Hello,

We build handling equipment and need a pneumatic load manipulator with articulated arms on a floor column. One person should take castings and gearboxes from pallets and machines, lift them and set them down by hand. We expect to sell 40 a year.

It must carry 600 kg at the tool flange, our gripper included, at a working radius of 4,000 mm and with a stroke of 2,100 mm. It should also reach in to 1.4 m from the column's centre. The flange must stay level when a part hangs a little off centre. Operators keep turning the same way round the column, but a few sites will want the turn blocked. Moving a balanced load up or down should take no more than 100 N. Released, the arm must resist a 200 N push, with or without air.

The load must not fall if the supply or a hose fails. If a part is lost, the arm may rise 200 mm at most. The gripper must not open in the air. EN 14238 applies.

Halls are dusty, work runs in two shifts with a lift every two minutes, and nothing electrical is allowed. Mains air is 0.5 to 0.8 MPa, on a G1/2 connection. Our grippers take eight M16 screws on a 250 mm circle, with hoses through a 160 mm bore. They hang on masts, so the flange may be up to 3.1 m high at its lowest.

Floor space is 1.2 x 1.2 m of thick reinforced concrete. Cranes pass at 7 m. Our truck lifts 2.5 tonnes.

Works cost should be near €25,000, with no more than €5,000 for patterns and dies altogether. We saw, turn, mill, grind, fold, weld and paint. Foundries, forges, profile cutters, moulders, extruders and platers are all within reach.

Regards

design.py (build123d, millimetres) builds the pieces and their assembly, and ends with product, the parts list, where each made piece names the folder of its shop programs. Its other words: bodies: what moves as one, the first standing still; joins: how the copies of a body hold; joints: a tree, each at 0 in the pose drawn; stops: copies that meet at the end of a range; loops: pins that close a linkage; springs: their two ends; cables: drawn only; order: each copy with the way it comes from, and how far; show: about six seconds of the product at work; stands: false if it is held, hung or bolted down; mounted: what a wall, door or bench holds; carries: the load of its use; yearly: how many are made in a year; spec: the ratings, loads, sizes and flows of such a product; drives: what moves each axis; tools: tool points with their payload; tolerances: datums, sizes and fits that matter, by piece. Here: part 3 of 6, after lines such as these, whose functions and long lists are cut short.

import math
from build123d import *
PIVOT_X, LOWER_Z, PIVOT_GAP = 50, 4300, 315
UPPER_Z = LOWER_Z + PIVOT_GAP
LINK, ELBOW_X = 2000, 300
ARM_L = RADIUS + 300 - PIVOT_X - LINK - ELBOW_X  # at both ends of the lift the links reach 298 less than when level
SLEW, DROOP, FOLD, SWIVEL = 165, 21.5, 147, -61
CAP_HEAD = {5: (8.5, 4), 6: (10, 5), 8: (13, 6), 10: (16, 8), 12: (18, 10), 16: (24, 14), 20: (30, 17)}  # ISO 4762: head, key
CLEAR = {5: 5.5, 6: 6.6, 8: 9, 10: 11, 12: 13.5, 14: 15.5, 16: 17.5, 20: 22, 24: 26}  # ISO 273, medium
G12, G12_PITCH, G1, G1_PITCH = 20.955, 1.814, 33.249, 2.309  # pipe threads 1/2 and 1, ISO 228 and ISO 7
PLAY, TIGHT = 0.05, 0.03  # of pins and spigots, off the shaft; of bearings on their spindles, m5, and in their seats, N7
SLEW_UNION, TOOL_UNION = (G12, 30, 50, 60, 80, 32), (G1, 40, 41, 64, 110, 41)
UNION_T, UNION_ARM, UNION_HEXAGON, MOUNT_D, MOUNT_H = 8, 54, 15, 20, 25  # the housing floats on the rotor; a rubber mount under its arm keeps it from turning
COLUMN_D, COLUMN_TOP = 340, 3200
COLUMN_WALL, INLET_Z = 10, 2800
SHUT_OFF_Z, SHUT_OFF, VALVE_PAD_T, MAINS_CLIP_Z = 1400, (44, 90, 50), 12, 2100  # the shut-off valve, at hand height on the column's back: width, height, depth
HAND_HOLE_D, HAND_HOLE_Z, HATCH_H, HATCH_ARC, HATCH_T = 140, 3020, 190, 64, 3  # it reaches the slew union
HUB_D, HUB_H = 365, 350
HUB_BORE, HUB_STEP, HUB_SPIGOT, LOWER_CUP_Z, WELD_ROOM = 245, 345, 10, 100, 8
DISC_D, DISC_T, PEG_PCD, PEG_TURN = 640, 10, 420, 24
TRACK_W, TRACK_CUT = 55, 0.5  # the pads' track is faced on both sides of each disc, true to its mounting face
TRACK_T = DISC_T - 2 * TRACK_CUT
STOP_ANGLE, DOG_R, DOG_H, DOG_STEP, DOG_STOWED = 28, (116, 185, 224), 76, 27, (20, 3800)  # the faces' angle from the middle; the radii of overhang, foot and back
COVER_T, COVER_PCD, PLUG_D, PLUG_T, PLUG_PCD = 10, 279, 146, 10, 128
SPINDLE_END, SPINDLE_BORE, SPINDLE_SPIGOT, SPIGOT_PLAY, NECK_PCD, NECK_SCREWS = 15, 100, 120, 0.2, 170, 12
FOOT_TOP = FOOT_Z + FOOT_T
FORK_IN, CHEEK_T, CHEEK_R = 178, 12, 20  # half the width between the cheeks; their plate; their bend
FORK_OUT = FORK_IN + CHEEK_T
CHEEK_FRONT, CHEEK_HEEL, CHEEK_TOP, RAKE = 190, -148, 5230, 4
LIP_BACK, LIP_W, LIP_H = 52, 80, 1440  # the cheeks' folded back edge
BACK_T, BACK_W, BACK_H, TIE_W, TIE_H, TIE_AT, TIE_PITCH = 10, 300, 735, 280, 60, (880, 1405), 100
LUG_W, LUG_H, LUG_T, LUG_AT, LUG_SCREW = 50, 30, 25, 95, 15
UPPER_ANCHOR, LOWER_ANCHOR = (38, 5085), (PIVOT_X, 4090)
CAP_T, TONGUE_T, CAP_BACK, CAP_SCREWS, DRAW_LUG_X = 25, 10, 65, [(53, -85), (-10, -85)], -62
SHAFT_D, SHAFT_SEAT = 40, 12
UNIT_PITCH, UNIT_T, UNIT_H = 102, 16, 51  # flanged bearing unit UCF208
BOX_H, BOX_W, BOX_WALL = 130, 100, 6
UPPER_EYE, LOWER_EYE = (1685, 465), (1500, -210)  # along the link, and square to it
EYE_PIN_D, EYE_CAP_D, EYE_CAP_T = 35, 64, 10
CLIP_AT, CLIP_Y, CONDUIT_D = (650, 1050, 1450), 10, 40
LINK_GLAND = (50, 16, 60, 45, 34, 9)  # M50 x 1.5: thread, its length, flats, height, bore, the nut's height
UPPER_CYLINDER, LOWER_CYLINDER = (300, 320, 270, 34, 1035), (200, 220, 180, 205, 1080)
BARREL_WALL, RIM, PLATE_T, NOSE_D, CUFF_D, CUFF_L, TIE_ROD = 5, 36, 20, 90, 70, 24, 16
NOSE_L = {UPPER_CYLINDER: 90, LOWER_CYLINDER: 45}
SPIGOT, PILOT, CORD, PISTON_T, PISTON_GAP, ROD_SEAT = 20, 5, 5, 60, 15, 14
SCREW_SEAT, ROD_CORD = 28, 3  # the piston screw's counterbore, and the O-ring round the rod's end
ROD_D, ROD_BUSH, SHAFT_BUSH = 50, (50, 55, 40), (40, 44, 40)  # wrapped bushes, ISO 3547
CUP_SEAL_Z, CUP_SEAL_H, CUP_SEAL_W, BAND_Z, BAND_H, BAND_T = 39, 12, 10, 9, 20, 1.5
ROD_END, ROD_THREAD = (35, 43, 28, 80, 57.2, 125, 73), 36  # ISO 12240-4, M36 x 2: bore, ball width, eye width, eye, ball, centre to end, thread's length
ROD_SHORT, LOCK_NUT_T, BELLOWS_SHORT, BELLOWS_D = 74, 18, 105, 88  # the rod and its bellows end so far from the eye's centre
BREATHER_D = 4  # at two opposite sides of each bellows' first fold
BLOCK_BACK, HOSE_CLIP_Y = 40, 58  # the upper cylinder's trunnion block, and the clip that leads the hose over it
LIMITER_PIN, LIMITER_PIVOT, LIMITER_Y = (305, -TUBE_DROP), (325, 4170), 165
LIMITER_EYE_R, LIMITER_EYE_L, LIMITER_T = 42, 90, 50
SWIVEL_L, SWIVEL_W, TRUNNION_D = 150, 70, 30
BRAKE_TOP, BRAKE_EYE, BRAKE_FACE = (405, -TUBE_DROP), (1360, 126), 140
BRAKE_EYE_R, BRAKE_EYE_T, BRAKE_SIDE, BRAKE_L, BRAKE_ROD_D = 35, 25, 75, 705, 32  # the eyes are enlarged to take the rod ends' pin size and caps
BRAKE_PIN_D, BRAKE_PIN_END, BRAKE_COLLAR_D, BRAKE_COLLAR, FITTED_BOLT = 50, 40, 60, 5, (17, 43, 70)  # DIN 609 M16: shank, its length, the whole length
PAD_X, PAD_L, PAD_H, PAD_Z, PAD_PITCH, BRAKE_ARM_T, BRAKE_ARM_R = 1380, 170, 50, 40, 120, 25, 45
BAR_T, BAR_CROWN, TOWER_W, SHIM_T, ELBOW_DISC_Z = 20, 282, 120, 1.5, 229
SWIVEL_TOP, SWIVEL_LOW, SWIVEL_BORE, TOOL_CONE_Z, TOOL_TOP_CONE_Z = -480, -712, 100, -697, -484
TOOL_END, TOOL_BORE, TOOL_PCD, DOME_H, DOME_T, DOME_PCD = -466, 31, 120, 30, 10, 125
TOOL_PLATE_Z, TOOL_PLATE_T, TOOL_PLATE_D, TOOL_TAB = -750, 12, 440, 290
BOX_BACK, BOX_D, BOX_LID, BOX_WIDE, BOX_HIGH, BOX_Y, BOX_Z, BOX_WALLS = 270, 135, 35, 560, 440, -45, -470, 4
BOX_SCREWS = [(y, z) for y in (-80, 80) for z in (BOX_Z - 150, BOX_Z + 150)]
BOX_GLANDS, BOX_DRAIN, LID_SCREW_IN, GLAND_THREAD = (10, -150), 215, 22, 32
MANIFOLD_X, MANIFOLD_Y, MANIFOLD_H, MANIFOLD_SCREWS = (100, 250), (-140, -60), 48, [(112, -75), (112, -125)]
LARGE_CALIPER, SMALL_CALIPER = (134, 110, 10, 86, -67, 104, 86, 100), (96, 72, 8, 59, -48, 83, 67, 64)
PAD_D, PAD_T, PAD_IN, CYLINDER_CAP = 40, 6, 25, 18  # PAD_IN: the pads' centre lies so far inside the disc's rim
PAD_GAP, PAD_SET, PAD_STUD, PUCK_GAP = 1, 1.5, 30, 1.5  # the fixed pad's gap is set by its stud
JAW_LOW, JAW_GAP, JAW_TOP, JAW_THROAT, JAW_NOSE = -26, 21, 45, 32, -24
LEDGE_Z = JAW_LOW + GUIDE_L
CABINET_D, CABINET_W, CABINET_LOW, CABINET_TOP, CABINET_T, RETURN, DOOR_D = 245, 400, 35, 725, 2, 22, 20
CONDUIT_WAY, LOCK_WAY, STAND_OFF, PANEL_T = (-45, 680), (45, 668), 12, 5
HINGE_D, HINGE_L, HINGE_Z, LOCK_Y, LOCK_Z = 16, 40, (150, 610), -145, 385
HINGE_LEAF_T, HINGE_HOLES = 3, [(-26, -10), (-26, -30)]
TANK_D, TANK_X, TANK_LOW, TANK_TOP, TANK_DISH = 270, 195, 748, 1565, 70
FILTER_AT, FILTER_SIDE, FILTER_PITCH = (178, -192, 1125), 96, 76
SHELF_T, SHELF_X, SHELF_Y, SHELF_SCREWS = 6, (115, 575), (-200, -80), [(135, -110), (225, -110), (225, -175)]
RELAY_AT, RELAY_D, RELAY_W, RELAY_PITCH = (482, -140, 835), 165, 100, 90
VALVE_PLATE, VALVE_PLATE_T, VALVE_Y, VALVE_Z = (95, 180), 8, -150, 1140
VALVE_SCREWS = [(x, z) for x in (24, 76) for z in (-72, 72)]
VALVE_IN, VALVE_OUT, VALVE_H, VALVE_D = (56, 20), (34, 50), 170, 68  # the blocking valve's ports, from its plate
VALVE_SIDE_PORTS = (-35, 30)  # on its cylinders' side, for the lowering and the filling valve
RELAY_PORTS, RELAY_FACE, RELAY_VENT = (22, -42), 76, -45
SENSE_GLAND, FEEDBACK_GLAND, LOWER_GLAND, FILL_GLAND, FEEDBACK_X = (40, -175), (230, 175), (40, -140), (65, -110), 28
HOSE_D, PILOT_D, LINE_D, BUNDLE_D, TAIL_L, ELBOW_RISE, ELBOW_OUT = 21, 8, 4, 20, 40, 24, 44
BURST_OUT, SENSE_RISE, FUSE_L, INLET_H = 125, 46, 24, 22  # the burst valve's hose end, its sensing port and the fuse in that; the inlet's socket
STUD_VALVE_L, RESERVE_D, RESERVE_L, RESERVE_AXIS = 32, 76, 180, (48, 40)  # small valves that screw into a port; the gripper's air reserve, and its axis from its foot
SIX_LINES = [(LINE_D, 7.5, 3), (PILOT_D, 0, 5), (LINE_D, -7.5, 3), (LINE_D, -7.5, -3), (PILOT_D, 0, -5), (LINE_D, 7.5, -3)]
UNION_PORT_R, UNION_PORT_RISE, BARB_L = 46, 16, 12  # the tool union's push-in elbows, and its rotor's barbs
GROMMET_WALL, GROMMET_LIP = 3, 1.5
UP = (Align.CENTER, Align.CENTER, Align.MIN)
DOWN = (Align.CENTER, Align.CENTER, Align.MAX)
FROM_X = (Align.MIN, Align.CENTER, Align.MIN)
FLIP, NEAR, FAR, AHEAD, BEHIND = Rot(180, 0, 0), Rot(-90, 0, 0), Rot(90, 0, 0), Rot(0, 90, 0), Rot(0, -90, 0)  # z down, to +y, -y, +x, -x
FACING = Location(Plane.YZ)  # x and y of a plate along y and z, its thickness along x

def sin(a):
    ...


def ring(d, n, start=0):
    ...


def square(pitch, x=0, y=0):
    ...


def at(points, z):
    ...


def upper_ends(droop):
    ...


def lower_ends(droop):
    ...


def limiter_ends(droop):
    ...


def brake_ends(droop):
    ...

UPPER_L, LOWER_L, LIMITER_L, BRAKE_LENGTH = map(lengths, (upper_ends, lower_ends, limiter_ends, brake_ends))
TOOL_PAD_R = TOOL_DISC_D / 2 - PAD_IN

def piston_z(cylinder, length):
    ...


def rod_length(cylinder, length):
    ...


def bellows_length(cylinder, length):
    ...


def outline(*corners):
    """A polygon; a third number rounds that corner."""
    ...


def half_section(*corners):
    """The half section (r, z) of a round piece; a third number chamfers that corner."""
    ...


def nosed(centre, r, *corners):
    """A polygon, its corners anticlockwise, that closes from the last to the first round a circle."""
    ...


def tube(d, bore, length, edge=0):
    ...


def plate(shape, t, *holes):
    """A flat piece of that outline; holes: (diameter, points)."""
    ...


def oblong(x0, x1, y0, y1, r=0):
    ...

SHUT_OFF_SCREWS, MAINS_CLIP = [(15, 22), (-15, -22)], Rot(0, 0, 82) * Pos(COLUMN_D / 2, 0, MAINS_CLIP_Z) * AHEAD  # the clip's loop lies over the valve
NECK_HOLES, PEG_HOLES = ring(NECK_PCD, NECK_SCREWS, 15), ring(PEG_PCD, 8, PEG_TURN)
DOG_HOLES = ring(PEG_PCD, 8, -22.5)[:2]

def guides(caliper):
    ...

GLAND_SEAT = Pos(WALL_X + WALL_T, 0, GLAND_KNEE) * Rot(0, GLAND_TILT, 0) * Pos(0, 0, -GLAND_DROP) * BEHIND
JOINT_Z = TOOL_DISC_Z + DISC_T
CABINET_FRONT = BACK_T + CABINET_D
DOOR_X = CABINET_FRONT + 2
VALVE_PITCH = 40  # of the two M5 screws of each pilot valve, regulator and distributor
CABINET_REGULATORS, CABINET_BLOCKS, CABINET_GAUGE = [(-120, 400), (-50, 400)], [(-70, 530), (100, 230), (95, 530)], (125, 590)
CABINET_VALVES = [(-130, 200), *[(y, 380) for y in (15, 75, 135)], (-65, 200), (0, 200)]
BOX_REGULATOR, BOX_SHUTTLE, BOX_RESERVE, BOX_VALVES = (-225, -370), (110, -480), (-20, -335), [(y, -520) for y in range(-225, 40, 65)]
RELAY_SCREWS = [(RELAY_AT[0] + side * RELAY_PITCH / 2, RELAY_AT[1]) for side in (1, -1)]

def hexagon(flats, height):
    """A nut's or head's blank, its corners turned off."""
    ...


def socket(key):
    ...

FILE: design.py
def make_clinch_nut():
    with BuildPart() as part:
        revolve(half_section((3, -0.9), (4.35, -0.9), (4.35, 0), (5.5, 0), (5.5, 4), (3, 4)), Axis.Z)
    return part.part


def make_ring_nut(size):
    thread, outside, width, _ = size
    with BuildPart() as part:
        revolve(half_section((thread / 2, 0), (outside / 2, 0, 1), (outside / 2, width, 2), (thread / 2, width)), Axis.Z)
        with PolarLocations(outside / 2, 4):
            Box(width / 2, width * 0.65, 2 * width + 2, mode=Mode.SUBTRACT)
    return part.part


def make_tab_washer(nut, tab):
    (thread, outside, width, _), (t, ring_d, over, key, _, depth) = nut, tab
    slot = outside / 2 - width / 4 + 0.1
    with BuildPart() as part:
        with BuildSketch():
            Circle(ring_d / 2)
            with PolarLocations(0, 12, 30, 330):
                Rectangle(over / 2, 0.55 * width, align=(Align.MIN, Align.CENTER))
            Circle(thread / 2 + 0.1, mode=Mode.SUBTRACT)
            add(oblong(thread / 2 - depth + 0.5, ring_d / 2 - 1, -key / 2, key / 2))
            add(oblong(ring_d / 2 - 2, slot + t, -0.275 * width, 0.275 * width))
        extrude(amount=t)
        extrude(oblong(slot, slot + t, -0.275 * width, 0.275 * width), t + over / 2 - slot)
    return part.part


def make_buffer(size):
    """A polyurethane block on a steel plate, its stud down from z = 0."""
    d, high, thread, stud = size
    with BuildPart() as part:
        revolve(half_section((0, -stud), (thread / 2, -stud, 0.6), (thread / 2, 0), (d / 2, 0), (d / 2, high, 3), (0, high)), Axis.Z)
    return part.part


def make_rubber_mount():
    """A stud M6 down from z = 0, a tapped hole on top."""
    with BuildPart() as part:
        revolve(half_section((0, -10), (3, -10, 0.6), (3, 0), (MOUNT_D / 2, 0), (MOUNT_D / 2, MOUNT_H), (0, MOUNT_H)), Axis.Z)
        with Locations((0, 0, MOUNT_H)):
            Hole(3, 10)
    return part.part


LEAN = 14  # of the rollers in a taper roller bearing


def rollers(size):
    """Pitch radius, height of the rollers' middle, their diameter, and the apex of the raceways."""
    bore, outside, total, cone, _ = size
    pitch, middle = (bore + outside) / 4, total - 0.53 * cone
    return pitch, middle, 0.22 * (outside - bore), middle - pitch / math.tan(math.radians(LEAN))


def raceway(size, z, side):
    pitch, _, roller, apex = rollers(size)
    return (z - apex) * math.tan(math.radians(LEAN) + side * math.atan(roller / 2 / pitch * sin(LEAN)))


def make_cup(size):
    """Its back lies on z = 0."""
    r, width = size[1] / 2, size[4]
    with BuildPart() as part:
        revolve(half_section((raceway(size, 0, 1) + 0.04, 0), (r, 0, 1.5), (r, width), (raceway(size, width, 1) + 0.04, width)), Axis.Z)
    return part.part


def make_cone(size):
    """Inner ring, rollers and cage; its back lies at the bearing's whole width."""
    bore, _, total, width, _ = size
    pitch, middle, roller, _ = rollers(size)
    low, high, taper = middle - 0.36 * width, middle + 0.36 * width, 0.32 * width * sin(LEAN) / pitch
    r_low, r_high, cage = raceway(size, low, -1) + 0.2, raceway(size, high, -1) + 0.2, pitch + 0.2 * roller
    flare = 0.36 * width * math.tan(math.radians(LEAN))
    with BuildPart() as part:
        revolve(half_section((bore / 2, total - width), (r_low + 1, total - width), (r_low + 1, low - 1), (r_low, low), (r_high, high), (r_high + 0.3 * roller, high + 0.5),
                             (r_high + 0.3 * roller, total), (bore / 2, total, 1.5)), Axis.Z)
        with Locations(*[Rot(0, 0, a) * Pos(pitch, 0, middle) * Rot(0, LEAN, 0) for n in [int(5.2 * pitch / roller)] for a in (360 * k / n for k in range(n))]):
            Cone(roller / 2 * (1 - taper), roller / 2 * (1 + taper), 0.64 * width)
        revolve(half_section((cage - flare - 1, low), (cage - flare, low), (cage + flare, high), (cage + flare - 1, high)), Axis.Z)
    return part.part


def make_shaft_seal(size):
    """Its closed face lies on z = 0; the rubber rim is 0.3 over its seat."""
    r, outside, w = size[0] / 2, size[1] / 2 + 0.15, size[2]
    with BuildPart() as part:
        revolve(half_section((r + 0.22 * w, 0), (outside, 0, 0.6), (outside, w, 0.6), (outside - 2.5, w), (outside - 2.5, 0.28 * w), (r + 0.32 * w, 0.28 * w),
                             (r + 0.38 * w, 0.9 * w), (r + 0.22 * w, 0.95 * w), (r, 0.72 * w), (r + 0.2 * w, 0.28 * w)), Axis.Z)
    return part.part


def make_cup_seal(size):
    """A U-cup, open to +z; its lips are drawn free, and are squeezed by a seventh of its width."""
    r, w, h = size[0] / 2, (size[1] - size[0]) / 2, size[2]
    with BuildPart() as part:
        revolve(half_section((r + 0.05 * w, 0), (r + 0.95 * w, 0), (r + 0.95 * w, 0.4 * h), (r + 1.07 * w, 0.82 * h), (r + 0.88 * w, h), (r + 0.7 * w, h), (r + 0.5 * w, 0.55 * h),
                             (r + 0.3 * w, h), (r + 0.12 * w, h), (r - 0.07 * w, 0.82 * h), (r + 0.05 * w, 0.4 * h)), Axis.Z)
    return part.part


def piston_seal(cylinder):
    return cylinder[0] - 2 * CUP_SEAL_W, cylinder[0], CUP_SEAL_H


def make_guide_band(cylinder):
    """A strip, wound into its groove."""
    with BuildPart() as part:
        add(tube(cylinder[0] - 0.1, cylinder[0] - 0.1 - 2 * BAND_T, BAND_H - 0.4))
        Box(cylinder[0], 4, BAND_H, align=FROM_X, mode=Mode.SUBTRACT)
    return part.part


def make_o_ring(cylinder):
    with BuildPart() as part:
        Torus(cylinder[0] / 2 - 0.3 * CORD, CORD / 2)
    return part.part


def make_rod_o_ring():
    with BuildPart() as part:
        Torus((ROD_D + ROD_CORD) / 2, ROD_CORD / 2)
    return part.part


def make_bush(size):
    return tube(size[1] + 0.07, size[0], size[2], 0.4)  # 0.07 over its seat, ISO 3547


def make_bellows(length, folds):
    """A cuff with a crimped band on the gland's nose, the folds with their breathers, a cuff on the rod."""
    step, wall = (length - 2 * CUFF_L) / folds, 2.5
    inside = [(CUFF_D / 2, 0), (CUFF_D / 2, CUFF_L)]
    for k in range(folds):
        z = CUFF_L + k * step
        inside += [(BELLOWS_D / 2 - wall, z + 0.35 * step), (BELLOWS_D / 2 - wall, z + 0.55 * step), (ROD_D / 2 + 5, z + 0.95 * step)]
    inside += [((ROD_D - PLAY) / 2, length - CUFF_L + 4), ((ROD_D - PLAY) / 2, length)]
    with BuildPart() as part:
        revolve(half_section(*inside, *[(r + wall, z) for r, z in inside[::-1]]), Axis.Z)
        with Locations((0, 0, 5)):
            add(tube(CUFF_D + 2 * wall + 2, CUFF_D + wall, 12))
        with Locations(Pos(0, 0, CUFF_L + 0.45 * step) * NEAR):
            Hole(BREATHER_D / 2)
    return part.part


def make_hose_clip(d):
    with BuildPart() as part:
        Cylinder(d / 2 + 0.8, 12, align=UP)
        with Locations(Pos(d / 2 + 4, 0, 6) * NEAR):
            Cylinder(4.5, 24)
        Hole(d / 2)
    return part.part


def make_rod_end_body():
    _, _, width, eye, ball, reach, thread = ROD_END
    r = ROD_THREAD / 2
    with BuildPart() as part:
        with Locations(NEAR):
            Cylinder(eye / 2, width)
        fillet(part.edges().filter_by(GeomType.CIRCLE), 3)
        revolve(half_section((0, -reach), (r, -reach, 1.5), (r, thread - reach), (r + 1.5, -eye / 2 - 2), (r + 1.5, -(ball + eye) / 4), (0, -(ball + eye) / 4)), Axis.Z)
        Sphere(ball / 2 + 0.03, mode=Mode.SUBTRACT)
    return part.part


def make_rod_end_ball():
    bore, width, _, _, ball, _, _ = ROD_END
    with BuildPart() as part:
        Sphere(ball / 2)
        Box(ball + 1, width, ball + 1, mode=Mode.INTERSECT)
        with Locations(NEAR):
            Hole(bore / 2)
    return part.part


def make_unit_housing():
    with BuildPart() as part:
        with BuildSketch():
            Circle(53)
            for angle in (45, -45):
                SlotCenterToCenter(UNIT_PITCH * math.sqrt(2), 34, rotation=angle)
        extrude(amount=UNIT_T)
        with Locations((0, 0, UNIT_T)):
            Cone(48, 45, 20, align=UP)
        with Locations((0, 0, 36)):
            CounterBoreHole(26.05, 38, 4)
        with Locations(*square(UNIT_PITCH)):
            Hole(8)
    return part.part


def make_unit_ring():
    with BuildPart() as part:
        revolve(half_section((SHAFT_D / 2, 2), (26, 2, 0.6), (26, UNIT_H, 0.6), (SHAFT_D / 2, UNIT_H)), Axis.Z)
        with Locations(Pos(26, 0, UNIT_H - 8) * AHEAD):
            Hole(4, 10)
    return part.part


# ======== Bought pneumatics and fittings; their insides are left undrawn
def make_hose_tail():
    with BuildPart() as part:
        add(hexagon(27, 9))
        revolve(half_section((0, -12), (G12 / 2, -12, 1), (G12 / 2, 0), (13, 0), (13, TAIL_L, 1), (0, TAIL_L)), Axis.Z)
        Hole(5.5)
    return part.part


def make_hose_elbow():
    """The hose leaves along x."""
    with BuildPart() as part:
        add(hexagon(24, 8))
        revolve(half_section((0, -12), (G12 / 2, -12, 1), (G12 / 2, 0), (11.5, 0), (11.5, ELBOW_RISE + 13, 4), (0, ELBOW_RISE + 13)), Axis.Z)
        with Locations(Pos(0, 0, ELBOW_RISE) * AHEAD):
            Cylinder(10, ELBOW_OUT / 2, align=UP)
            with Locations((0, 0, ELBOW_OUT / 2 - 4)):
                Cylinder(12.5, ELBOW_OUT / 2 + 4, align=UP)
            Cylinder(5.5, ELBOW_OUT, align=UP, mode=Mode.SUBTRACT)
        with Locations((0, 0, ELBOW_RISE + 6)):
            Cylinder(6, ELBOW_RISE + 20, align=DOWN, mode=Mode.SUBTRACT)
    return part.part


def make_burst_valve():
    """On a swivel elbow, in a cylinder's port; the hose leaves along x. The sensing port on top lies on the cylinder's side of the valve."""
    with BuildPart() as part:
        add(hexagon(24, 8))
        revolve(half_section((0, -12), (G12 / 2, -12, 1), (G12 / 2, 0), (11.5, 0), (11.5, ELBOW_RISE + 13, 4), (5, ELBOW_RISE + 13), (5, SENSE_RISE, 1), (0, SENSE_RISE)), Axis.Z)
        with Locations(Pos(0, 0, ELBOW_RISE) * AHEAD):
            Cylinder(10, ELBOW_OUT, align=UP)
            with Locations((0, 0, ELBOW_OUT - 2)):
                add(hexagon(30, 55))
                Cylinder(12.5, BURST_OUT - ELBOW_OUT + 2, align=UP)
            Cylinder(5.5, BURST_OUT, align=UP, mode=Mode.SUBTRACT)
        with Locations((0, 0, ELBOW_RISE + 6)):
            Cylinder(6, ELBOW_RISE + 20, align=DOWN, mode=Mode.SUBTRACT)
        with Locations((0, 0, SENSE_RISE)):
            Hole(2.5, 7)
    return part.part


def make_sensing_fuse():
    """Its stud M5 points down, its push-in port up."""
    with BuildPart() as part:
        add(hexagon(12, FUSE_L - 8))
        revolve(half_section((0, -5), (2.5, -5, 0.5), (2.5, 0), (5, 0), (5, FUSE_L, 1), (0, FUSE_L)), Axis.Z)
    return part.part


def make_sensing_plug():
    with BuildPart() as part:
        add(hexagon(8, 4))
        revolve(half_section((0, -5), (2.5, -5, 0.5), (2.5, 0), (0, 0)), Axis.Z)
    return part.part


def make_stud_valve(piloted=False, silencer=False):
    """It is screwed into a port. On its end stands a push-in port or a silencer, and along x the pilot's push-in port."""
    end = [(10, STUD_VALVE_L + 20, 2), (0, STUD_VALVE_L + 20)] if silencer else [(10, STUD_VALVE_L + 2), (6, STUD_VALVE_L + 2), (6, STUD_VALVE_L + 10, 1), (0, STUD_VALVE_L + 10)]
    with BuildPart() as part:
        add(hexagon(24, STUD_VALVE_L))
        revolve(half_section((0, -12), (G12 / 2, -12, 1), (G12 / 2, 0), (10, 0), *end), Axis.Z)
        if piloted:
            with Locations(Pos(0, 0, STUD_VALVE_L - 10) * AHEAD):
                Cylinder(5, 22, align=UP)
    return part.part


def make_air_inlet():
    """A socket outside, a barb inside."""
    with BuildPart() as part:
        add(hexagon(27, INLET_H))
        revolve(half_section((0, -45), (7, -45, 1), (7, -12), (G12 / 2, -12, 1), (G12 / 2, 0), (0, 0)), Axis.Z)
        with Locations((0, 0, INLET_H)):
            CounterBoreHole(4.5, G12 / 2, 16)
    return part.part


SHUT_OFF_PORTS = [Pos(0, side * SHUT_OFF[1] / 2, SHUT_OFF[2] / 2) * turn for side, turn in ((1, NEAR), (-1, FAR))]


def make_shut_off_valve():
    """Its back lies on z = 0, its outlet points along y. Shut, it vents all that lies behind it through its silencer; its knob takes a padlock."""
    width, height, depth = SHUT_OFF
    with BuildPart() as part:
        Box(width, height, depth, align=UP)
        with Locations((0, 0, depth)):
            Cylinder(17, 14, align=UP)
            Box(8, 32, 34, align=UP)
        with Locations(Pos(0, 0, depth + 24) * AHEAD):
            Hole(4)
        with Locations(Pos(width / 2, 0, depth / 2) * AHEAD):
            Cone(12, 10, 36, align=UP)
        with Locations(*SHUT_OFF_PORTS):
            Hole(G12 / 2, 16)
        with Locations(*SHUT_OFF_SCREWS):
            Hole(CLEAR[6] / 2)
    return part.part


def make_silencer():
    with BuildPart() as part:
        add(hexagon(24, 8))
        revolve(half_section((6, -12), (G12 / 2, -12, 1), (G12 / 2, 0), (11, 0), (11, 8), (9, 36, 2), (0, 36), (0, 30), (6, 30)), Axis.Z)
    return part.part


CHECK_VALVE_L = 50


def make_check_valve():
    with BuildPart() as part:
        add(hexagon(30, CHECK_VALVE_L))
        revolve(half_section((0, -12), (G12 / 2, -12, 1), (G12 / 2, 0), (0, 0)), Axis.Z)
        with Locations((0, 0, CHECK_VALVE_L)):
            CounterBoreHole(6, G12 / 2, 16)
    return part.part


def union_housing(size):
    """Its face and its torque arm lie on z = 0."""
    _, shaft, _, body, length, _ = size
    with BuildPart() as part:
        revolve(half_section((shaft / 2 + 0.05, 0), (body / 2, 0), (body / 2, length, 4), (0, length), (0, length - 24), (shaft / 2 + 0.05, length - 24)), Axis.Z)
        extrude(outline((body / 2 - 6, -11), (UNION_ARM + 10, -11, 8), (UNION_ARM + 10, 11, 8), (body / 2 - 6, 11)), UNION_T)
        with Locations((UNION_ARM, 0)):
            Hole(CLEAR[6] / 2)
    return part.part


def make_slew_union_housing():
    with BuildPart() as part:
        add(union_housing(SLEW_UNION))
        with Locations((0, 0, SLEW_UNION[4])):
            CounterBoreHole(6, G12 / 2, 16)
    return part.part


UNION_PORTS = [Rot(0, 0, 60 + 48 * k) * Pos(UNION_PORT_R, 0, 16 + 12 * k) for k in range(6)]  # each passage at its own height, and all clear of the torque arm

def make_tool_union_housing():
    """Each passage has a push-in elbow that points up."""
    with BuildPart() as part:
        add(union_housing(TOOL_UNION))
        for place, (d, _, _) in zip(UNION_PORTS, SIX_LINES):
            with Locations(place * BEHIND):
                Cylinder(4.5, UNION_PORT_R - TOOL_UNION[3] / 2 + 2, align=UP)
            with Locations(place * Pos(0, 0, UNION_PORT_RISE)):
                Cylinder(d / 2 + 3, UNION_PORT_RISE + 6, align=DOWN)
    return part.part


def union_rotor(size):
    """Its spanner flats stand clear of the cover, next to the housing."""
    thread, shaft, out, _, length, flats = size
    with BuildPart() as part:
        revolve(half_section((0, -out - 12), (thread / 2, -out - 12, 1), (thread / 2, -out), (shaft / 2, -out), (shaft / 2, length - 24.1, 1), (0, length - 24.1)), Axis.Z)
        with Locations((0, 0, -UNION_HEXAGON - 2)):
            add(hexagon(flats, UNION_HEXAGON))
    return part.part


def make_slew_union_rotor():
    with BuildPart() as part:
        add(union_rotor(SLEW_UNION))
        Hole(6)
    return part.part


def make_tool_union_rotor():
    """Each passage ends in a barb under its thread. The six lines are pushed on first and fed down the spindle; they turn with it as it is screwed in."""
    with BuildPart() as part:
        add(union_rotor(TOOL_UNION))
        for d, x, y in SIX_LINES:
            with Locations((x, y, -TOOL_UNION[2] - 12)):
                Cylinder(0.4 * d, BARB_L, align=DOWN)
                Cylinder(0.25 * d, BARB_L, align=DOWN, mode=Mode.SUBTRACT)
    return part.part


def make_brake_cylinder(caliper, rod):
    """A compact cylinder whose spring pushes the rod out, and air draws it back; its face lies on z = 0."""
    width, pitch, screw, height = caliper[:4]
    with BuildPart() as part:
        with BuildSketch(Plane.XY, Plane.XY.offset(height - CYLINDER_CAP)):
            RectangleRounded(width, width, 8)
        extrude(amount=CYLINDER_CAP)
        Cylinder(width / 2 - 4, height, align=UP)
        with Locations(Pos(width / 2, 0, height - CYLINDER_CAP / 2) * AHEAD):  # push-in port
            Cylinder(6, 16, align=UP)
        with Locations(*at(square(pitch), height)):
            CounterBoreHole(CLEAR[screw] / 2, CAP_HEAD[screw][0] / 2 + 1, screw + 1)
        Hole(rod[0] / 2 + 0.05, 30)
    return part.part


def make_brake_piston(rod):
    d, thread, out = rod
    with BuildPart() as part:
        revolve(half_section((thread / 2, -out), (d / 2, -out, 1), (d / 2, 30, 1), (0, 30), (0, 18 - out), (thread / 2, 18 - out)), Axis.Z)
    return part.part


def puck_length(rod):
    return JAW_TOP - rod[2] - TRACK_T - PUCK_GAP


def make_brake_pad(thick, thread, stud):
    """Its lining's face lies on z = 0; its stud points down, with a socket to turn it by."""
    r = PAD_D / 2 - 0.1
    with BuildPart() as part:
        revolve(half_section((0, 0), (0, -thick - stud), (thread / 2, -thick - stud, 1), (thread / 2, -thick), (r, -thick, 0.5), (r, 0, 1)), Axis.Z)
        extrude(Pos(0, 0, -thick - stud) * socket(thread / 2), 0.4 * thread, mode=Mode.SUBTRACT)
    return part.part


def make_brake_puck(rod):
    return make_brake_pad(puck_length(rod), rod[1], 14)


BRAKE_ROD_END, BRAKE_SPARE, BRAKE_PORT_Z = 130, 11, 625  # the piston keeps so far from each end of its stroke


def make_lift_brake_body():
    """About its rear eye: two caps on a round barrel with four tie rods, and the block of its stop, overspeed and relief valves and its oil reserve."""
    with BuildPart() as part:
        extrude(Plane.XZ * nosed((0, 0), BRAKE_EYE_R, (28, 55), (-28, 55)), BRAKE_EYE_T / 2, both=True)
        for z0, z1, side in ((52, 90, BRAKE_SIDE), (525, 563, BRAKE_SIDE), (563, BRAKE_L - 20, BRAKE_SIDE - 2)):
            extrude(Pos(0, 0, z0) * oblong(-side / 2, side / 2, -side / 2, side / 2, 9), z1 - z0)
        with BuildSketch(Plane.XY.offset(90)):
            Circle(BRAKE_SIDE / 2 - 1)
            with Locations(*square(BRAKE_SIDE - 15)):
                Circle(5)
        extrude(amount=435)
        with Locations((0, 0, BRAKE_L)):
            Cylinder(26, 20, align=DOWN)
            Hole(BRAKE_ROD_D / 2 + 0.05, BRAKE_L - BRAKE_ROD_END)
        with Locations(Pos(BRAKE_SIDE / 2 - 1, 0, BRAKE_PORT_Z) * AHEAD):  # the stop valve's air port
            Cylinder(6, 14, align=UP)
        with Locations(NEAR):
            Hole(EYE_PIN_D / 2)
    return part.part


def make_lift_brake_rod():
    """About its eye."""
    with BuildPart() as part:
        extrude(Plane.XZ * nosed((0, 0), BRAKE_EYE_R, (-14, -52), (14, -52)), BRAKE_EYE_T / 2, both=True)
        with Locations((0, 0, -48)):
            Cylinder(20, 26, align=DOWN)
            Cylinder(BRAKE_ROD_D / 2, int(BRAKE_LENGTH[0]) - BRAKE_ROD_END - BRAKE_SPARE - 48, align=DOWN)
        with Locations((0, 0, -86)):
            add(hexagon(41, 12))
        with Locations(NEAR):
            Hole(EYE_PIN_D / 2)
    return part.part


FILTER_SCREWS = [(side * FILTER_PITCH / 2, -side * FILTER_PITCH / 2) for side in (1, -1)]
PAD_FACE, KNOB_Z, BOSS_H = FILTER_AT[1] + FILTER_SIDE / 2, 1400, 14


def make_reservoir():
    """40 litres, with its feet, the filter's pad and three bosses; on the z axis."""
    r, x = TANK_D / 2, FILTER_AT[0] - TANK_X

    def vessel(wall):
        return Plane.XZ * outline((0, TANK_LOW + wall), (r - wall, TANK_LOW + wall + 16, TANK_DISH - wall), (r - wall, TANK_TOP - wall - 16, TANK_DISH - wall), (0, TANK_TOP - wall))

    with BuildPart() as part:
        revolve(vessel(0), Axis.Z)
        with Locations((0, 0, TANK_LOW + 95), (0, 0, TANK_TOP - 95)):  # girth seams
            Cylinder(r + 1.5, 8)
        with Locations(*[(BACK_T - TANK_X, 0, z - 24) for z in TIE_AT]):
            Box(85, TIE_PITCH + 30, 48, align=FROM_X)
        with Locations(Pos(x, PAD_FACE, FILTER_AT[2]) * NEAR):
            Box(FILTER_SIDE, FILTER_SIDE, 34, align=UP)
        top, knob = Pos(0, 0, TANK_TOP + BOSS_H), Pos(r + BOSS_H, 0, KNOB_Z) * AHEAD
        with Locations(top, knob):
            Cylinder(17, BOSS_H + 5, align=DOWN)
        with Locations((0, 0, TANK_LOW + 3)):  # the drain, piped out to a cock on the far side
            Cylinder(14, 21, align=DOWN)
        with Locations(Pos(0, 0, TANK_LOW - 10) * NEAR):
            Cylinder(6, r + 75, align=UP)
            with Locations((0, 0, r + 35)):
                Cylinder(10, 30, align=UP)
                Box(8, 40, 30, align=(Align.CENTER, Align.MAX, Align.MIN))
        revolve(vessel(3), Axis.Z, mode=Mode.SUBTRACT)
        with Locations(top, knob):
            Hole(G12 / 2, 2 * BOSS_H)
        with Locations(*[Pos(BACK_T - TANK_X, side * TIE_PITCH / 2, z) * BEHIND for z in TIE_AT for side in (1, -1)]):
            Hole(6, 26)
        with Locations(Pos(x, PAD_FACE, FILTER_AT[2]) * FAR):
            Hole(6, 20)
            with Locations(*FILTER_SCREWS):
                Hole(4, 12)
    return part.part


def make_safety_valve():
    with BuildPart() as part:
        add(hexagon(24, 10))
        revolve(half_section((0, -12), (G12 / 2, -12, 1), (G12 / 2, 0), (9, 0), (9, 32), (32, 32, 3), (32, 62, 5), (0, 62)), Axis.Z)
        with Locations((0, 0, 47)), PolarLocations(34, 8):
            Cylinder(6, 32, mode=Mode.SUBTRACT)
    return part.part


FILTER_SEAT = 2.3


def make_filter_o_ring():
    with BuildPart() as part:
        Torus(10.5, 1.5)
    return part.part


def make_filter_regulator():
    """About its body; -y is the gauge's side."""
    half = FILTER_SIDE / 2
    with BuildPart() as part:
        Box(FILTER_SIDE, FILTER_SIDE, FILTER_SIDE)
        chamfer(part.edges(), 3)
        revolve(half_section((0, -270), (14, -270), (14, -255), (44, -255, 12), (44, -90), (47, -90), (47, -half + 4), (42, -half + 4), (42, half + 40, 6), (35, half + 40), (35, 212, 5), (0, 212)), Axis.Z)
        with Locations((0, 0, -170)), PolarLocations(46, 6, 10):  # sight slots of the bowl's guard
            Box(10, 12, 120, mode=Mode.SUBTRACT)
        with Locations((0, 0, 170)), PolarLocations(36.5, 12):
            Cylinder(3.5, 90, mode=Mode.SUBTRACT)
        with Locations(Pos(half, 0, 0) * AHEAD, Pos(-half, 0, 0) * BEHIND, Pos(0, -half, 0) * FAR):
            Hole(G12 / 2, 16)
        with Locations(Pos(0, half, 0) * NEAR):  # the inlet, with the seat of its O-ring
            CounterBoreHole(6, 12.2, FILTER_SEAT, half)
        with Locations(AHEAD):
            Hole(6)
        with Locations(*[FAR * Pos(x, y, half) for x, y in FILTER_SCREWS]):
            CounterBoreHole(CLEAR[8] / 2, 7, 5)
    return part.part


def make_gauge():
    with BuildPart() as part:
        revolve(half_section((0, -12), (G12 / 2, -12, 1), (G12 / 2, 0), (13, 0), (13, 12), (44, 12, 3), (44, 40, 1), (39, 40), (39, 37), (0, 37)), Axis.Z)
        with Locations((0, 0, 37)):
            with PolarLocations(32, 11, -45, 297):  # ticks
                Box(8, 1.5, 1, mode=Mode.SUBTRACT)
            Box(30, 2.5, 1, align=FROM_X, rotation=(0, 0, 60))  # pointer
            Cylinder(4, 1.5, align=UP)
    return part.part


def make_relay():
    """About its diaphragm's axis, y."""
    r, foot = RELAY_D / 2, CABINET_TOP + SHELF_T - RELAY_AT[2]
    with BuildPart() as part:
        with Locations(NEAR):
            Cylinder(r - 8, RELAY_W)
        chamfer(part.edges().filter_by(GeomType.CIRCLE), 12)
        with Locations(NEAR):
            Cylinder(r, RELAY_W - 50)
            with PolarLocations(r - 4, 6, 0):
                Cylinder(9, RELAY_W - 36)
        with Locations((0, 0, foot)):
            Box(RELAY_PITCH + 34, 64, 50, align=UP)
        with Locations((0, 0, sum(RELAY_PORTS) / 2)):
            Box(2 * RELAY_FACE + 24, 44, 104)
        with Locations((12, 0, 0)):
            Cylinder(24, r + 12, align=UP)
        with Locations(NEAR, Pos(FEEDBACK_X, 0, 0) * NEAR):  # the push-in ports of pilot and feedback
            Cylinder(7, RELAY_W / 2 + 14, align=UP)
        with Locations(*[Pos(-RELAY_FACE - 12, 0, z) * BEHIND for z in RELAY_PORTS], Pos(RELAY_FACE + 12, 0, RELAY_VENT) * AHEAD):
            Hole(G12 / 2, 16)
        with Locations(*[(x - RELAY_AT[0], 0, foot) for x, _ in RELAY_SCREWS]):
            Hole(3, 14)
    return part.part


def make_relay_knob():
    with BuildPart() as part:
        Cone(21, 18, 85, align=UP)
        with PolarLocations(22, 8):
            Cylinder(4, 85, align=UP, mode=Mode.SUBTRACT)
    return part.part


def make_exhaust():
    """An elbow with a long silencer along x."""
    with BuildPart() as part:
        add(hexagon(24, 8))
        revolve(half_section((0, -12), (G12 / 2, -12, 1), (G12 / 2, 0), (11, 0), (11, 60, 5), (0, 60)), Axis.Z)
        with Locations(Pos(0, 0, 47) * AHEAD):
            Cylinder(9, 60, align=UP)
            with Locations((0, 0, 50)):
                Cylinder(14, 90, align=UP)
    return part.part


VALVE_PORTS = [Pos(*VALVE_IN, -VALVE_H / 2) * FLIP, Pos(*VALVE_OUT, -VALVE_H / 2) * FLIP, Pos(*VALVE_OUT, VALVE_H / 2),
               *[Pos(VALVE_OUT[0], VALVE_D, z) * NEAR for z in VALVE_SIDE_PORTS]]


def make_blocking_valve():
    """Its back lies on y = 0."""
    with BuildPart() as part:
        extrude(Pos(0, 0, -VALVE_H / 2) * oblong(14, 86, 0, VALVE_D, 4), VALVE_H)
        with Locations(Pos(86, 30, -40) * AHEAD):  # the pilot's push-in port
            Cylinder(6, 8, align=UP)
        with Locations(*VALVE_PORTS):
            Hole(G12 / 2, 14)
        with Locations(*[Pos(x, 0, z) * FAR for x, z in VALVE_SCREWS]):
            Hole(4, 15)
    return part.part


def make_pilot_valve(set_screw=False):
    """Three twin push-in ports on top, and one on each pilot end."""
    with BuildPart() as part:
        Box(VALVE_PITCH + 12, 80, 30, align=UP)
        with Locations((0, 0, 3)):
            Box(24, 116, 24, align=UP)
        with BuildSketch(Plane.XY.offset(30)), Locations((0, -24), (0, 0), (0, 24)):
            SlotOverall(24, 14)
        extrude(amount=16)
        if set_screw:
            with Locations((0, 49, 27)):
                Cylinder(6, 22, align=UP)
        with Locations(*ring(VALVE_PITCH, 2)):
            Hole(CLEAR[5] / 2)
    return part.part


GAUGE_PORT = (0, -VALVE_PITCH / 2 - 20, 15)


def make_cylinder_gauge():
    """On its block; it shows the air that is shut in the cylinders."""
    with BuildPart() as part:
        Box(VALVE_PITCH + 12, VALVE_PITCH + 12, 30, align=UP)
        revolve(half_section((0, 30), (6, 30), (6, 38), (14, 38), (14, 54, 1), (11, 54), (11, 52), (0, 52)), Axis.Z)
        with Locations(Pos(GAUGE_PORT) * NEAR):
            Cylinder(6, 16, align=UP)
        with Locations(*ring(VALVE_PITCH, 2)):
            Hole(CLEAR[5] / 2)
    return part.part


def make_shuttle_valve():
    """Three push-in ports in a row on top; the middle one gets the higher of the other two."""
    with BuildPart() as part:
        Box(VALVE_PITCH + 12, 64, 30, align=UP)
        with Locations((0, -24, 30), (0, 0, 30), (0, 24, 30)):
            Cylinder(7, 16, align=UP)
        with Locations(*ring(VALVE_PITCH, 2)):
            Hole(CLEAR[5] / 2)
    return part.part


RESERVE_ENDS = [Pos(side * RESERVE_L / 2, *RESERVE_AXIS) * turn for side, turn in ((-1, BEHIND), (1, AHEAD))]


def make_air_reserve():
    """A bottle beside its foot, with a port G1/2 at one end and a twin push-in port at the other."""
    with BuildPart() as part:
        with Locations(RESERVE_ENDS[0]):
            Cylinder(RESERVE_D / 2, RESERVE_L, align=DOWN)
        fillet(part.edges().filter_by(GeomType.CIRCLE), 16)
        extrude(oblong(-VALVE_PITCH / 2 - 6, VALVE_PITCH / 2 + 6, -10, RESERVE_AXIS[0]), 30)
        with BuildSketch(RESERVE_ENDS[1]):
            SlotOverall(24, 14)
        extrude(amount=12)
        with Locations(RESERVE_ENDS[0]):
            Hole(G12 / 2, 16)
        with Locations(*ring(VALVE_PITCH, 2)):
            Hole(CLEAR[5] / 2)
    return part.part


def make_regulator():
    with BuildPart() as part:
        Box(VALVE_PITCH + 12, VALVE_PITCH + 12, 30, align=UP)
        revolve(half_section((0, 30), (14, 30), (14, 62), (6, 62), (6, 68), (14, 68, 1), (14, 88, 3), (0, 88)), Axis.Z)
        with Locations(Pos(0, 0, 15) * NEAR):  # push-in ports
            Cylinder(7, VALVE_PITCH + 44)
        with Locations(*ring(VALVE_PITCH, 2)):
            Hole(CLEAR[5] / 2)
    return part.part


OUTLETS, FEED_X = range(-50, 51, 20), -45


def make_distributor():
    with BuildPart() as part:
        Box(120, 26, 30, align=UP)
        with Locations((FEED_X, 0, 30)):
            Cylinder(12, 30, align=UP)
        with Locations(*[Pos(x, 0, 15) * FAR for x in OUTLETS]):  # push-in ports; spare ones are plugged
            Cylinder(6, 27, align=UP)
        with Locations(*ring(VALVE_PITCH, 2)):
            Hole(CLEAR[5] / 2)
    return part.part


MANIFOLD_OUT = (188, 229)
# Push-in ports toward the spindle, for the six lines; toward the gripper, a port G1/2 for its check valve, and push-in ports for its other lines and the handle's
SWIVEL_PORTS = [Pos(MANIFOLD_X[0], y, 12 - MANIFOLD_H) * BEHIND for y in (-68, -80, -92, -104, -116, -128)]
CLOSE_PORT, *HANDLE_PORTS = [Pos(x, MANIFOLD_Y[0], z) * FAR for x, z in ((132, -MANIFOLD_H / 2), *[(x, z) for x in range(160, 241, 20) for z in (-14, -34)])]


def make_tool_manifold():
    """Under z = 0."""
    with BuildPart() as part:
        extrude(oblong(*MANIFOLD_X, *MANIFOLD_Y, 2), -MANIFOLD_H)
        with Locations(*[Pos(x, MANIFOLD_Y[1], -MANIFOLD_H / 2) * NEAR for x in MANIFOLD_OUT]):
            Cylinder(19, 26, align=UP)
        with Locations(*SWIVEL_PORTS, *HANDLE_PORTS):
            Cylinder(5.5, 10, align=UP)
        with Locations(CLOSE_PORT):
            Hole(G12 / 2, 14)
        with Locations(*MANIFOLD_SCREWS):
            Hole(4, 18)
    return part.part


LID_SCREWS = [(a * (BOX_WIDE / 2 - LID_SCREW_IN), b * (BOX_HIGH / 2 - LID_SCREW_IN)) for a in (1, -1) for b in (1, -1)]
BOX_PORTS = [*[Pos(BOX_WIDE / 2, y, BOX_D / 2) * AHEAD for y in BOX_GLANDS], Pos(BOX_DRAIN, -BOX_HIGH / 2, BOX_D / 2) * FAR]


def box_outline(inset):
    return oblong(inset - BOX_WIDE / 2, BOX_WIDE / 2 - inset, inset - BOX_HIGH / 2, BOX_HIGH / 2 - inset, 22 - inset)


def make_box_base():
    """About the middle of its back."""
    with BuildPart() as part:
        extrude(box_outline(0), BOX_D)
        extrude(Pos(0, 0, BOX_WALLS) * box_outline(BOX_WALLS), BOX_D, mode=Mode.SUBTRACT)
        with Locations(*LID_SCREWS):
            Cylinder(20, BOX_D, align=UP)
        with Locations(*at(LID_SCREWS, BOX_D)):
            Hole(4, 22)
        with Locations(*[(y - BOX_Y, z - BOX_Z) for y, z in BOX_SCREWS]):
            Hole(CLEAR[8] / 2)
        with Locations(*BOX_PORTS):
            Hole(GLAND_THREAD / 2, 2 * BOX_WALLS)
    return part.part


def make_box_lid():
    with BuildPart() as part:
        extrude(box_outline(0), BOX_LID)
        fillet(part.edges().group_by(Axis.Z)[-1], 6)
        extrude(box_outline(BOX_WALLS), BOX_LID - BOX_WALLS, mode=Mode.SUBTRACT)
        with Locations(*LID_SCREWS):
            Cylinder(20, BOX_LID - 2, align=UP)
        with Locations(*at(LID_SCREWS, BOX_LID)):
            CounterBoreHole(CLEAR[8] / 2, 15, BOX_LID - 15)
        with Locations((115, 5, BOX_LID)):  # a blanking plug
            Cone(33, 30, 5, align=UP)
    return part.part


CONDUIT_RISE, CONDUIT_OUT, GLAND_L, GLAND_NUT_T = 30, 48, 11, 5.5


def make_conduit_fitting(angled):
    """M32; the angled one leaves along x."""
    with BuildPart() as part:
        add(hexagon(40, 8))
        revolve(half_section((0, -GLAND_L), (GLAND_THREAD / 2, -GLAND_L, 1), (GLAND_THREAD / 2, 0), (19, 0), (19, CONDUIT_OUT, 9 if angled else 1), (0, CONDUIT_OUT)), Axis.Z)
        if angled:
            with Locations(Pos(0, 0, CONDUIT_RISE) * AHEAD):
                Cylinder(18, CONDUIT_OUT, align=UP)
        Hole(11, CONDUIT_RISE if angled else CONDUIT_OUT)
    return part.part


def make_link_gland():
    """Its claws lock in the conduit's ribs."""
    thread, length, flats, height, bore, _ = LINK_GLAND
    with BuildPart() as part:
        add(hexagon(flats, 10))
        revolve(half_section((0, -length), (thread / 2, -length, 1), (thread / 2, 0), (flats / 2 - 3, 0), (flats / 2 - 3, height, 3), (0, height)), Axis.Z)
        with Locations((0, 0, height)):
            CounterBoreHole(bore / 2, CONDUIT_D / 2, height - 10)
    return part.part


def make_grommet(d):
    """Its groove takes the cabinet's sheet, from z = 0."""
    r, neck, lip, top = d / 2, d / 2 + GROMMET_WALL, d / 2 + GROMMET_WALL + GROMMET_LIP, CABINET_T + GROMMET_LIP
    with BuildPart() as part:
        revolve(half_section((r, -GROMMET_LIP), (lip, -GROMMET_LIP, 0.8), (lip, 0), (neck, 0), (neck, CABINET_T), (lip, CABINET_T), (lip, top, 0.8), (r, top)), Axis.Z)
    return part.part


def clip_centre(d):
    """A P-clip's loop, from its screw."""
    return d / 2 + 16, d / 2 + 6


def make_p_clip(d):
    """Its rubber lining grips the hose."""
    off, up = clip_centre(d)
    with BuildPart() as part:
        with Locations(Pos(0, off, up) * AHEAD):
            Cylinder(up - 1, 20)
        extrude(oblong(-10, 10, -10, off), 3)
        with Locations(Pos(0, off, up) * AHEAD):
            Hole(d / 2)
        Hole(CLEAR[6] / 2, 4)
    return part.part


def make_hinge_pin_half():
    """It lies under z = 0; its leaf is screwed to the cabinet's side."""
    r = HINGE_D / 2
    with BuildPart() as part:
        Cylinder(r, HINGE_L, align=DOWN)
        extrude(oblong(-36, -2, -r - 1, HINGE_LEAF_T - r - 1), -HINGE_L)
        Cylinder(4, 26, align=UP)
        with Locations(*[Pos(x, 0, z) * NEAR for x, z in HINGE_HOLES]):
            Hole(CLEAR[6] / 2)
    return part.part


def make_hinge_socket_half():
    r = HINGE_D / 2
    with BuildPart() as part:
        with BuildSketch():
            Circle(r)
            Polygon((0, 0), (2, -r - 1), (16, -r - 1), (16, 2 - r), align=None)
        extrude(amount=HINGE_L)
        Hole(4.1, 28)
    return part.part


LOCK_DEEP = DOOR_X + DOOR_D - CABINET_FRONT + CABINET_T + 0.5  # from the door's face to the tongue


def make_lock_housing():
    with BuildPart() as part:
        revolve(half_section((6.05, -LOCK_DEEP + 0.2), (11, -LOCK_DEEP + 0.2, 1), (11, 0), (17, 0), (17, 6, 2), (6.05, 6)), Axis.Z)
    return part.part


def make_lock_knob():
    with BuildPart() as part:
        revolve(half_section((3, -LOCK_DEEP), (6, -LOCK_DEEP), (6, 6.1), (15, 6.1), (15, 18, 3), (0, 18), (0, 14 - LOCK_DEEP), (3, 14 - LOCK_DEEP)), Axis.Z)
        extrude(Plane.YZ * outline((-45, 10), (45, 10), (45, 52, 14), (-45, 34, 10)), 6, both=True)
    return part.part


def make_lock_tongue():
    return plate(oblong(-44, 10, -10, 10, 6), 4, (CLEAR[6], [(0, 0)]))


# ======== Frames
def aimed(ends, y=0):
    """On the first pin, z toward the second."""
    (x0, z0), (x1, z1) = ends(DROOP)
    return FORK * Pos(x0, y, z0) * Rot(0, math.degrees(math.atan2(x1 - x0, z1 - z0)), 0)


HUB = Pos(0, 0, COLUMN_TOP)
FORK = Rot(0, 0, SLEW)
SPINDLE = FORK * HUB
BACK = FORK * Pos(CHEEK_HEEL, 0, FOOT_TOP) * Rot(0, RAKE, 0) * Rot(0, 0, 180) * Pos(LIP_BACK, 0, 0)
UPPER, LOWER = (FORK * Pos(PIVOT_X, 0, z) * Rot(0, DROOP, 0) for z in (UPPER_Z, LOWER_Z))
HEAD = UPPER * Pos(LINK, 0, 0) * Rot(0, -DROOP, 0)
ELBOW = HEAD * Pos(ELBOW_X, 0, 0)
ARM = ELBOW * Rot(0, 0, FOLD)
POST = ARM * Pos(ARM_L, 0, 0)
TOOL = POST * Rot(0, 0, SWIVEL)
BOX = TOOL * Pos(BOX_BACK, BOX_Y, BOX_Z) * FACING
PULL, PUSH = aimed(upper_ends), aimed(lower_ends)  # the upper and the lower cylinder
LIMITER, BRAKE = aimed(limiter_ends, LIMITER_Y), aimed(brake_ends, BRAKE_FACE + BRAKE_EYE_T / 2)
PIVOTS = [UPPER, UPPER * Pos(LINK, 0, 0), LOWER, LOWER * Pos(LINK, 0, 0)]
FAR_ENDS = [link * Pos(LINK, 0, 0) * Rot(0, 0, 180) for link in (UPPER, LOWER)]
EYES = [UPPER * Pos(UPPER_EYE[0], 0, UPPER_EYE[1]), LOWER * Pos(LOWER_EYE[0], 0, LOWER_EYE[1])]
TOP_ANCHOR, LOW_ANCHOR, SWIVEL_PIVOT = (FORK * Pos(x, 0, z) for x, z in (UPPER_ANCHOR, LOWER_ANCHOR, LIMITER_PIVOT))
CALIPERS = [SPINDLE * Pos(PAD_IN - DISC_D / 2, 0, HUB_H + TRACK_CUT) * Rot(0, 0, 180),
            ELBOW * Pos(PAD_IN - DISC_D / 2, 0, ELBOW_DISC_Z + DISC_T - TRACK_CUT) * Rot(0, 180, 0),
            TOOL * Pos(0, TOOL_PAD_R, JOINT_Z - TRACK_CUT) * Rot(0, 0, 90) * FLIP]
BRAKE_CYLINDERS = [place * Pos(0, 0, JAW_TOP) * Rot(0, 0, port) for place, port in zip(CALIPERS, (0, 90, -90))]
GUIDES = [p * Pos(x, y, LEDGE_Z) * FLIP for p, size in zip(CALIPERS, (LARGE_CALIPER, SMALL_CALIPER, SMALL_CALIPER)) for x, y in guides(size)]
COVERS = [HUB * Pos(0, 0, -HUB_SPIGOT - COVER_T) * FLIP, POST * Pos(0, 0, SWIVEL_TOP + DOME_H)]
UNIONS = [cover * Pos(0, 0, MOUNT_H) for cover in COVERS]
CYLINDERS = [(PULL, UPPER_CYLINDER, UPPER_L), (PUSH, LOWER_CYLINDER, LOWER_L)]
GLANDS = [frame * Pos(0, 0, size[4] - PLATE_T - RIM) * Rot(0, 0, port) for (frame, size, _), port in zip(CYLINDERS, (118, 270))]
REAR_HEADS = [frame * Pos(0, 0, size[3] + RIM) * Rot(0, 0, port) * FLIP for (frame, size, _), port in zip(CYLINDERS, (205, 10))]
PISTONS = [frame * Pos(0, 0, piston_z(size, length)) for frame, size, length in CYLINDERS]
ROD_TIPS = [place * Pos(0, 0, PISTON_T - ROD_SEAT + rod_length(size, length)) for place, (_, size, length) in zip(PISTONS, CYLINDERS)]
ROD_EYES = [frame * Pos(0, 0, length[1]) for frame, _, length in CYLINDERS]
NOSES = [place * Pos(0, 0, RIM + NOSE_L[size]) for place, (_, size, _) in zip(GLANDS, CYLINDERS)]
BELLOWS_L = [bellows_length(size, length) for _, size, length in CYLINDERS]
GLAND_PORTS, REAR_PORTS = ([place * Pos(size[0] / 2 + BARREL_WALL, 0, RIM / 2) * AHEAD for place, (_, size, _) in zip(heads, CYLINDERS)] for heads in (GLANDS, REAR_HEADS))
VENTS = [REAR_PORTS[0], GLAND_PORTS[1]]
BURST_VALVES = [GLAND_PORTS[0], REAR_PORTS[1] * Rot(0, 0, 180)]
HOSE_CLIPS = [PULL * Pos(-UPPER_CYLINDER[1] / 2, HOSE_CLIP_Y, 0) * BEHIND, MAINS_CLIP]
TANK, FILTER, RELAY, VALVE = BACK * Pos(TANK_X, 0, 0), BACK * Pos(FILTER_AT), BACK * Pos(RELAY_AT), BACK * Pos(0, VALVE_Y, VALVE_Z)
PANEL, BOX_PANEL = BACK * Pos(BACK_T + CABINET_T + STAND_OFF, 0, 0) * FACING, TOOL * Pos(BOX_BACK + BOX_WALLS + STAND_OFF, 0, 0) * FACING
LOCK = BACK * Pos(DOOR_X + DOOR_D, LOCK_Y, LOCK_Z) * FACING
INLET, HATCH = Pos(0, COLUMN_D / 2, INLET_Z) * NEAR, Pos(0, 0, HAND_HOLE_Z) * Rot(0, 0, 90)
MAINS = Rot(0, 0, 90) * Pos(COLUMN_D / 2 + VALVE_PAD_T, 0, SHUT_OFF_Z) * FACING
TAILS = [UNIONS[0] * Pos(0, 0, SLEW_UNION[4]), SPINDLE * Pos(0, 0, SPINDLE_END + 2 * PLUG_T), MAINS * SHUT_OFF_PORTS[0],
         *[RELAY * Pos(-RELAY_FACE - 12, 0, z) * BEHIND for z in RELAY_PORTS], *[VALVE * port for port in VALVE_PORTS[:3]]]
LOWERING_VALVE, FILLING_VALVE = VALVE * VALVE_PORTS[3] * Rot(0, 0, 90), VALVE * VALVE_PORTS[4]
ELBOWS = [TANK * Pos(0, 0, TANK_TOP + BOSS_H) * Rot(0, 0, 135), FILTER * Pos(FILTER_SIDE / 2, 0, 0) * AHEAD, FILTER * Pos(-FILTER_SIDE / 2, 0, 0) * BEHIND * Rot(0, 0, 180),
          INLET * Pos(0, 0, INLET_H) * Rot(0, 0, 90)]
CONDUIT_FITTINGS = [BOX * BOX_PORTS[0] * Rot(0, 0, -90), BOX * BOX_PORTS[1] * Rot(0, 0, -60), BOX * BOX_PORTS[2]]
CONDUIT_RUN = (CLIP_Y + clip_centre(CONDUIT_D)[0], BOX_H / 2 + clip_centre(CONDUIT_D)[1])
LINK_GLANDS = [BACK * Pos(BACK_T, *CONDUIT_WAY) * BEHIND, HEAD * Pos(0, CONDUIT_RUN[0], 0) * GLAND_SEAT]
MANIFOLD = TOOL * Pos(0, 0, TOOL_PLATE_Z)
BUFFER_Z = LIMITER_L[0] - SWIVEL_L / 2, LIMITER_L[2] + SWIVEL_L / 2  # where the buffers meet the swivel block


def on(frame, points, z=0, turn=Location()):
    return [frame * Pos(x, y, z) * turn for x, y in points]


def sides(frames, y, points=((0, 0),)):
    """Near and far place at each (x, z), z pointing outward."""
    return [frame * Pos(x, side * y, z) * turn for frame in frames for x, z in points for side, turn in ((1, NEAR), (-1, FAR))]


def pair(frame, y, t):
    """Near and far place of a plate t thick, drawn in x and z, y from the middle."""
    return [frame * Pos(0, y + t, 0) * FAR, frame * Pos(0, -y, 0) * FAR]


def lugs(x, z, turn):
    """On both cheeks' outer faces, thickness along x."""
    return [FORK * Pos(x, 0, z) * side * Pos(0, FORK_OUT, 0) * turn for side in (Location(), FLIP)]


def copies(piece, places):
    return [place * piece for place in places]


ADJUSTERS = [*lugs(PIVOT_X + LUG_AT - LUG_T / 2, LOWER_Z, AHEAD), *lugs(PIVOT_X - LUG_AT + LUG_T / 2, LOWER_Z, BEHIND)]
DRAW_LUGS = lugs(DRAW_LUG_X + LUG_T, UPPER_ANCHOR[1], BEHIND)
UNIT_RINGS = sides([PUSH], FORK_OUT)
VALVE_PLACES = on(PANEL, CABINET_VALVES, PANEL_T) + on(BOX_PANEL, BOX_VALVES, PANEL_T, Rot(0, 0, 180))
CYLINDER_GAUGE = PANEL * Pos(*CABINET_GAUGE, PANEL_T) * Rot(0, 0, 180)
SHUTTLE, RESERVE = on(BOX_PANEL, [BOX_SHUTTLE, BOX_RESERVE], PANEL_T, Rot(0, 0, 180))
REGULATOR_PLACES = on(PANEL, CABINET_REGULATORS, PANEL_T) + on(BOX_PANEL, [BOX_REGULATOR], PANEL_T)
BLOCK_PLACES = on(PANEL, CABINET_BLOCKS, PANEL_T)
PUCKS = [p * Pos(0, 0, TRACK_T + PUCK_GAP) * FLIP for p in CALIPERS]
PARKED_PEGS = [PEG_HOLES[k] for k in (4, 5, 7)]  # spare bolts for the stop dog
DOG = FORK * Pos(DOG_STOWED[0], -FORK_IN, DOG_STOWED[1] - DOG_HOLES[0][0]) * NEAR * Rot(0, 0, -90)
BRAKE_PAD = LOWER * Pos(PAD_X, BRAKE_FACE - BRAKE_COLLAR, PAD_Z)
# The ends of the pins that carry the limiter's and the lift brake's eyes
PIN_ENDS = [LIMITER * Pos(0, LIMITER_T / 2 + 0.5, 0) * NEAR, *[BRAKE * Pos(0, BRAKE_EYE_T / 2 + 0.5, z) * NEAR for z in (0, BRAKE_LENGTH[1])]]
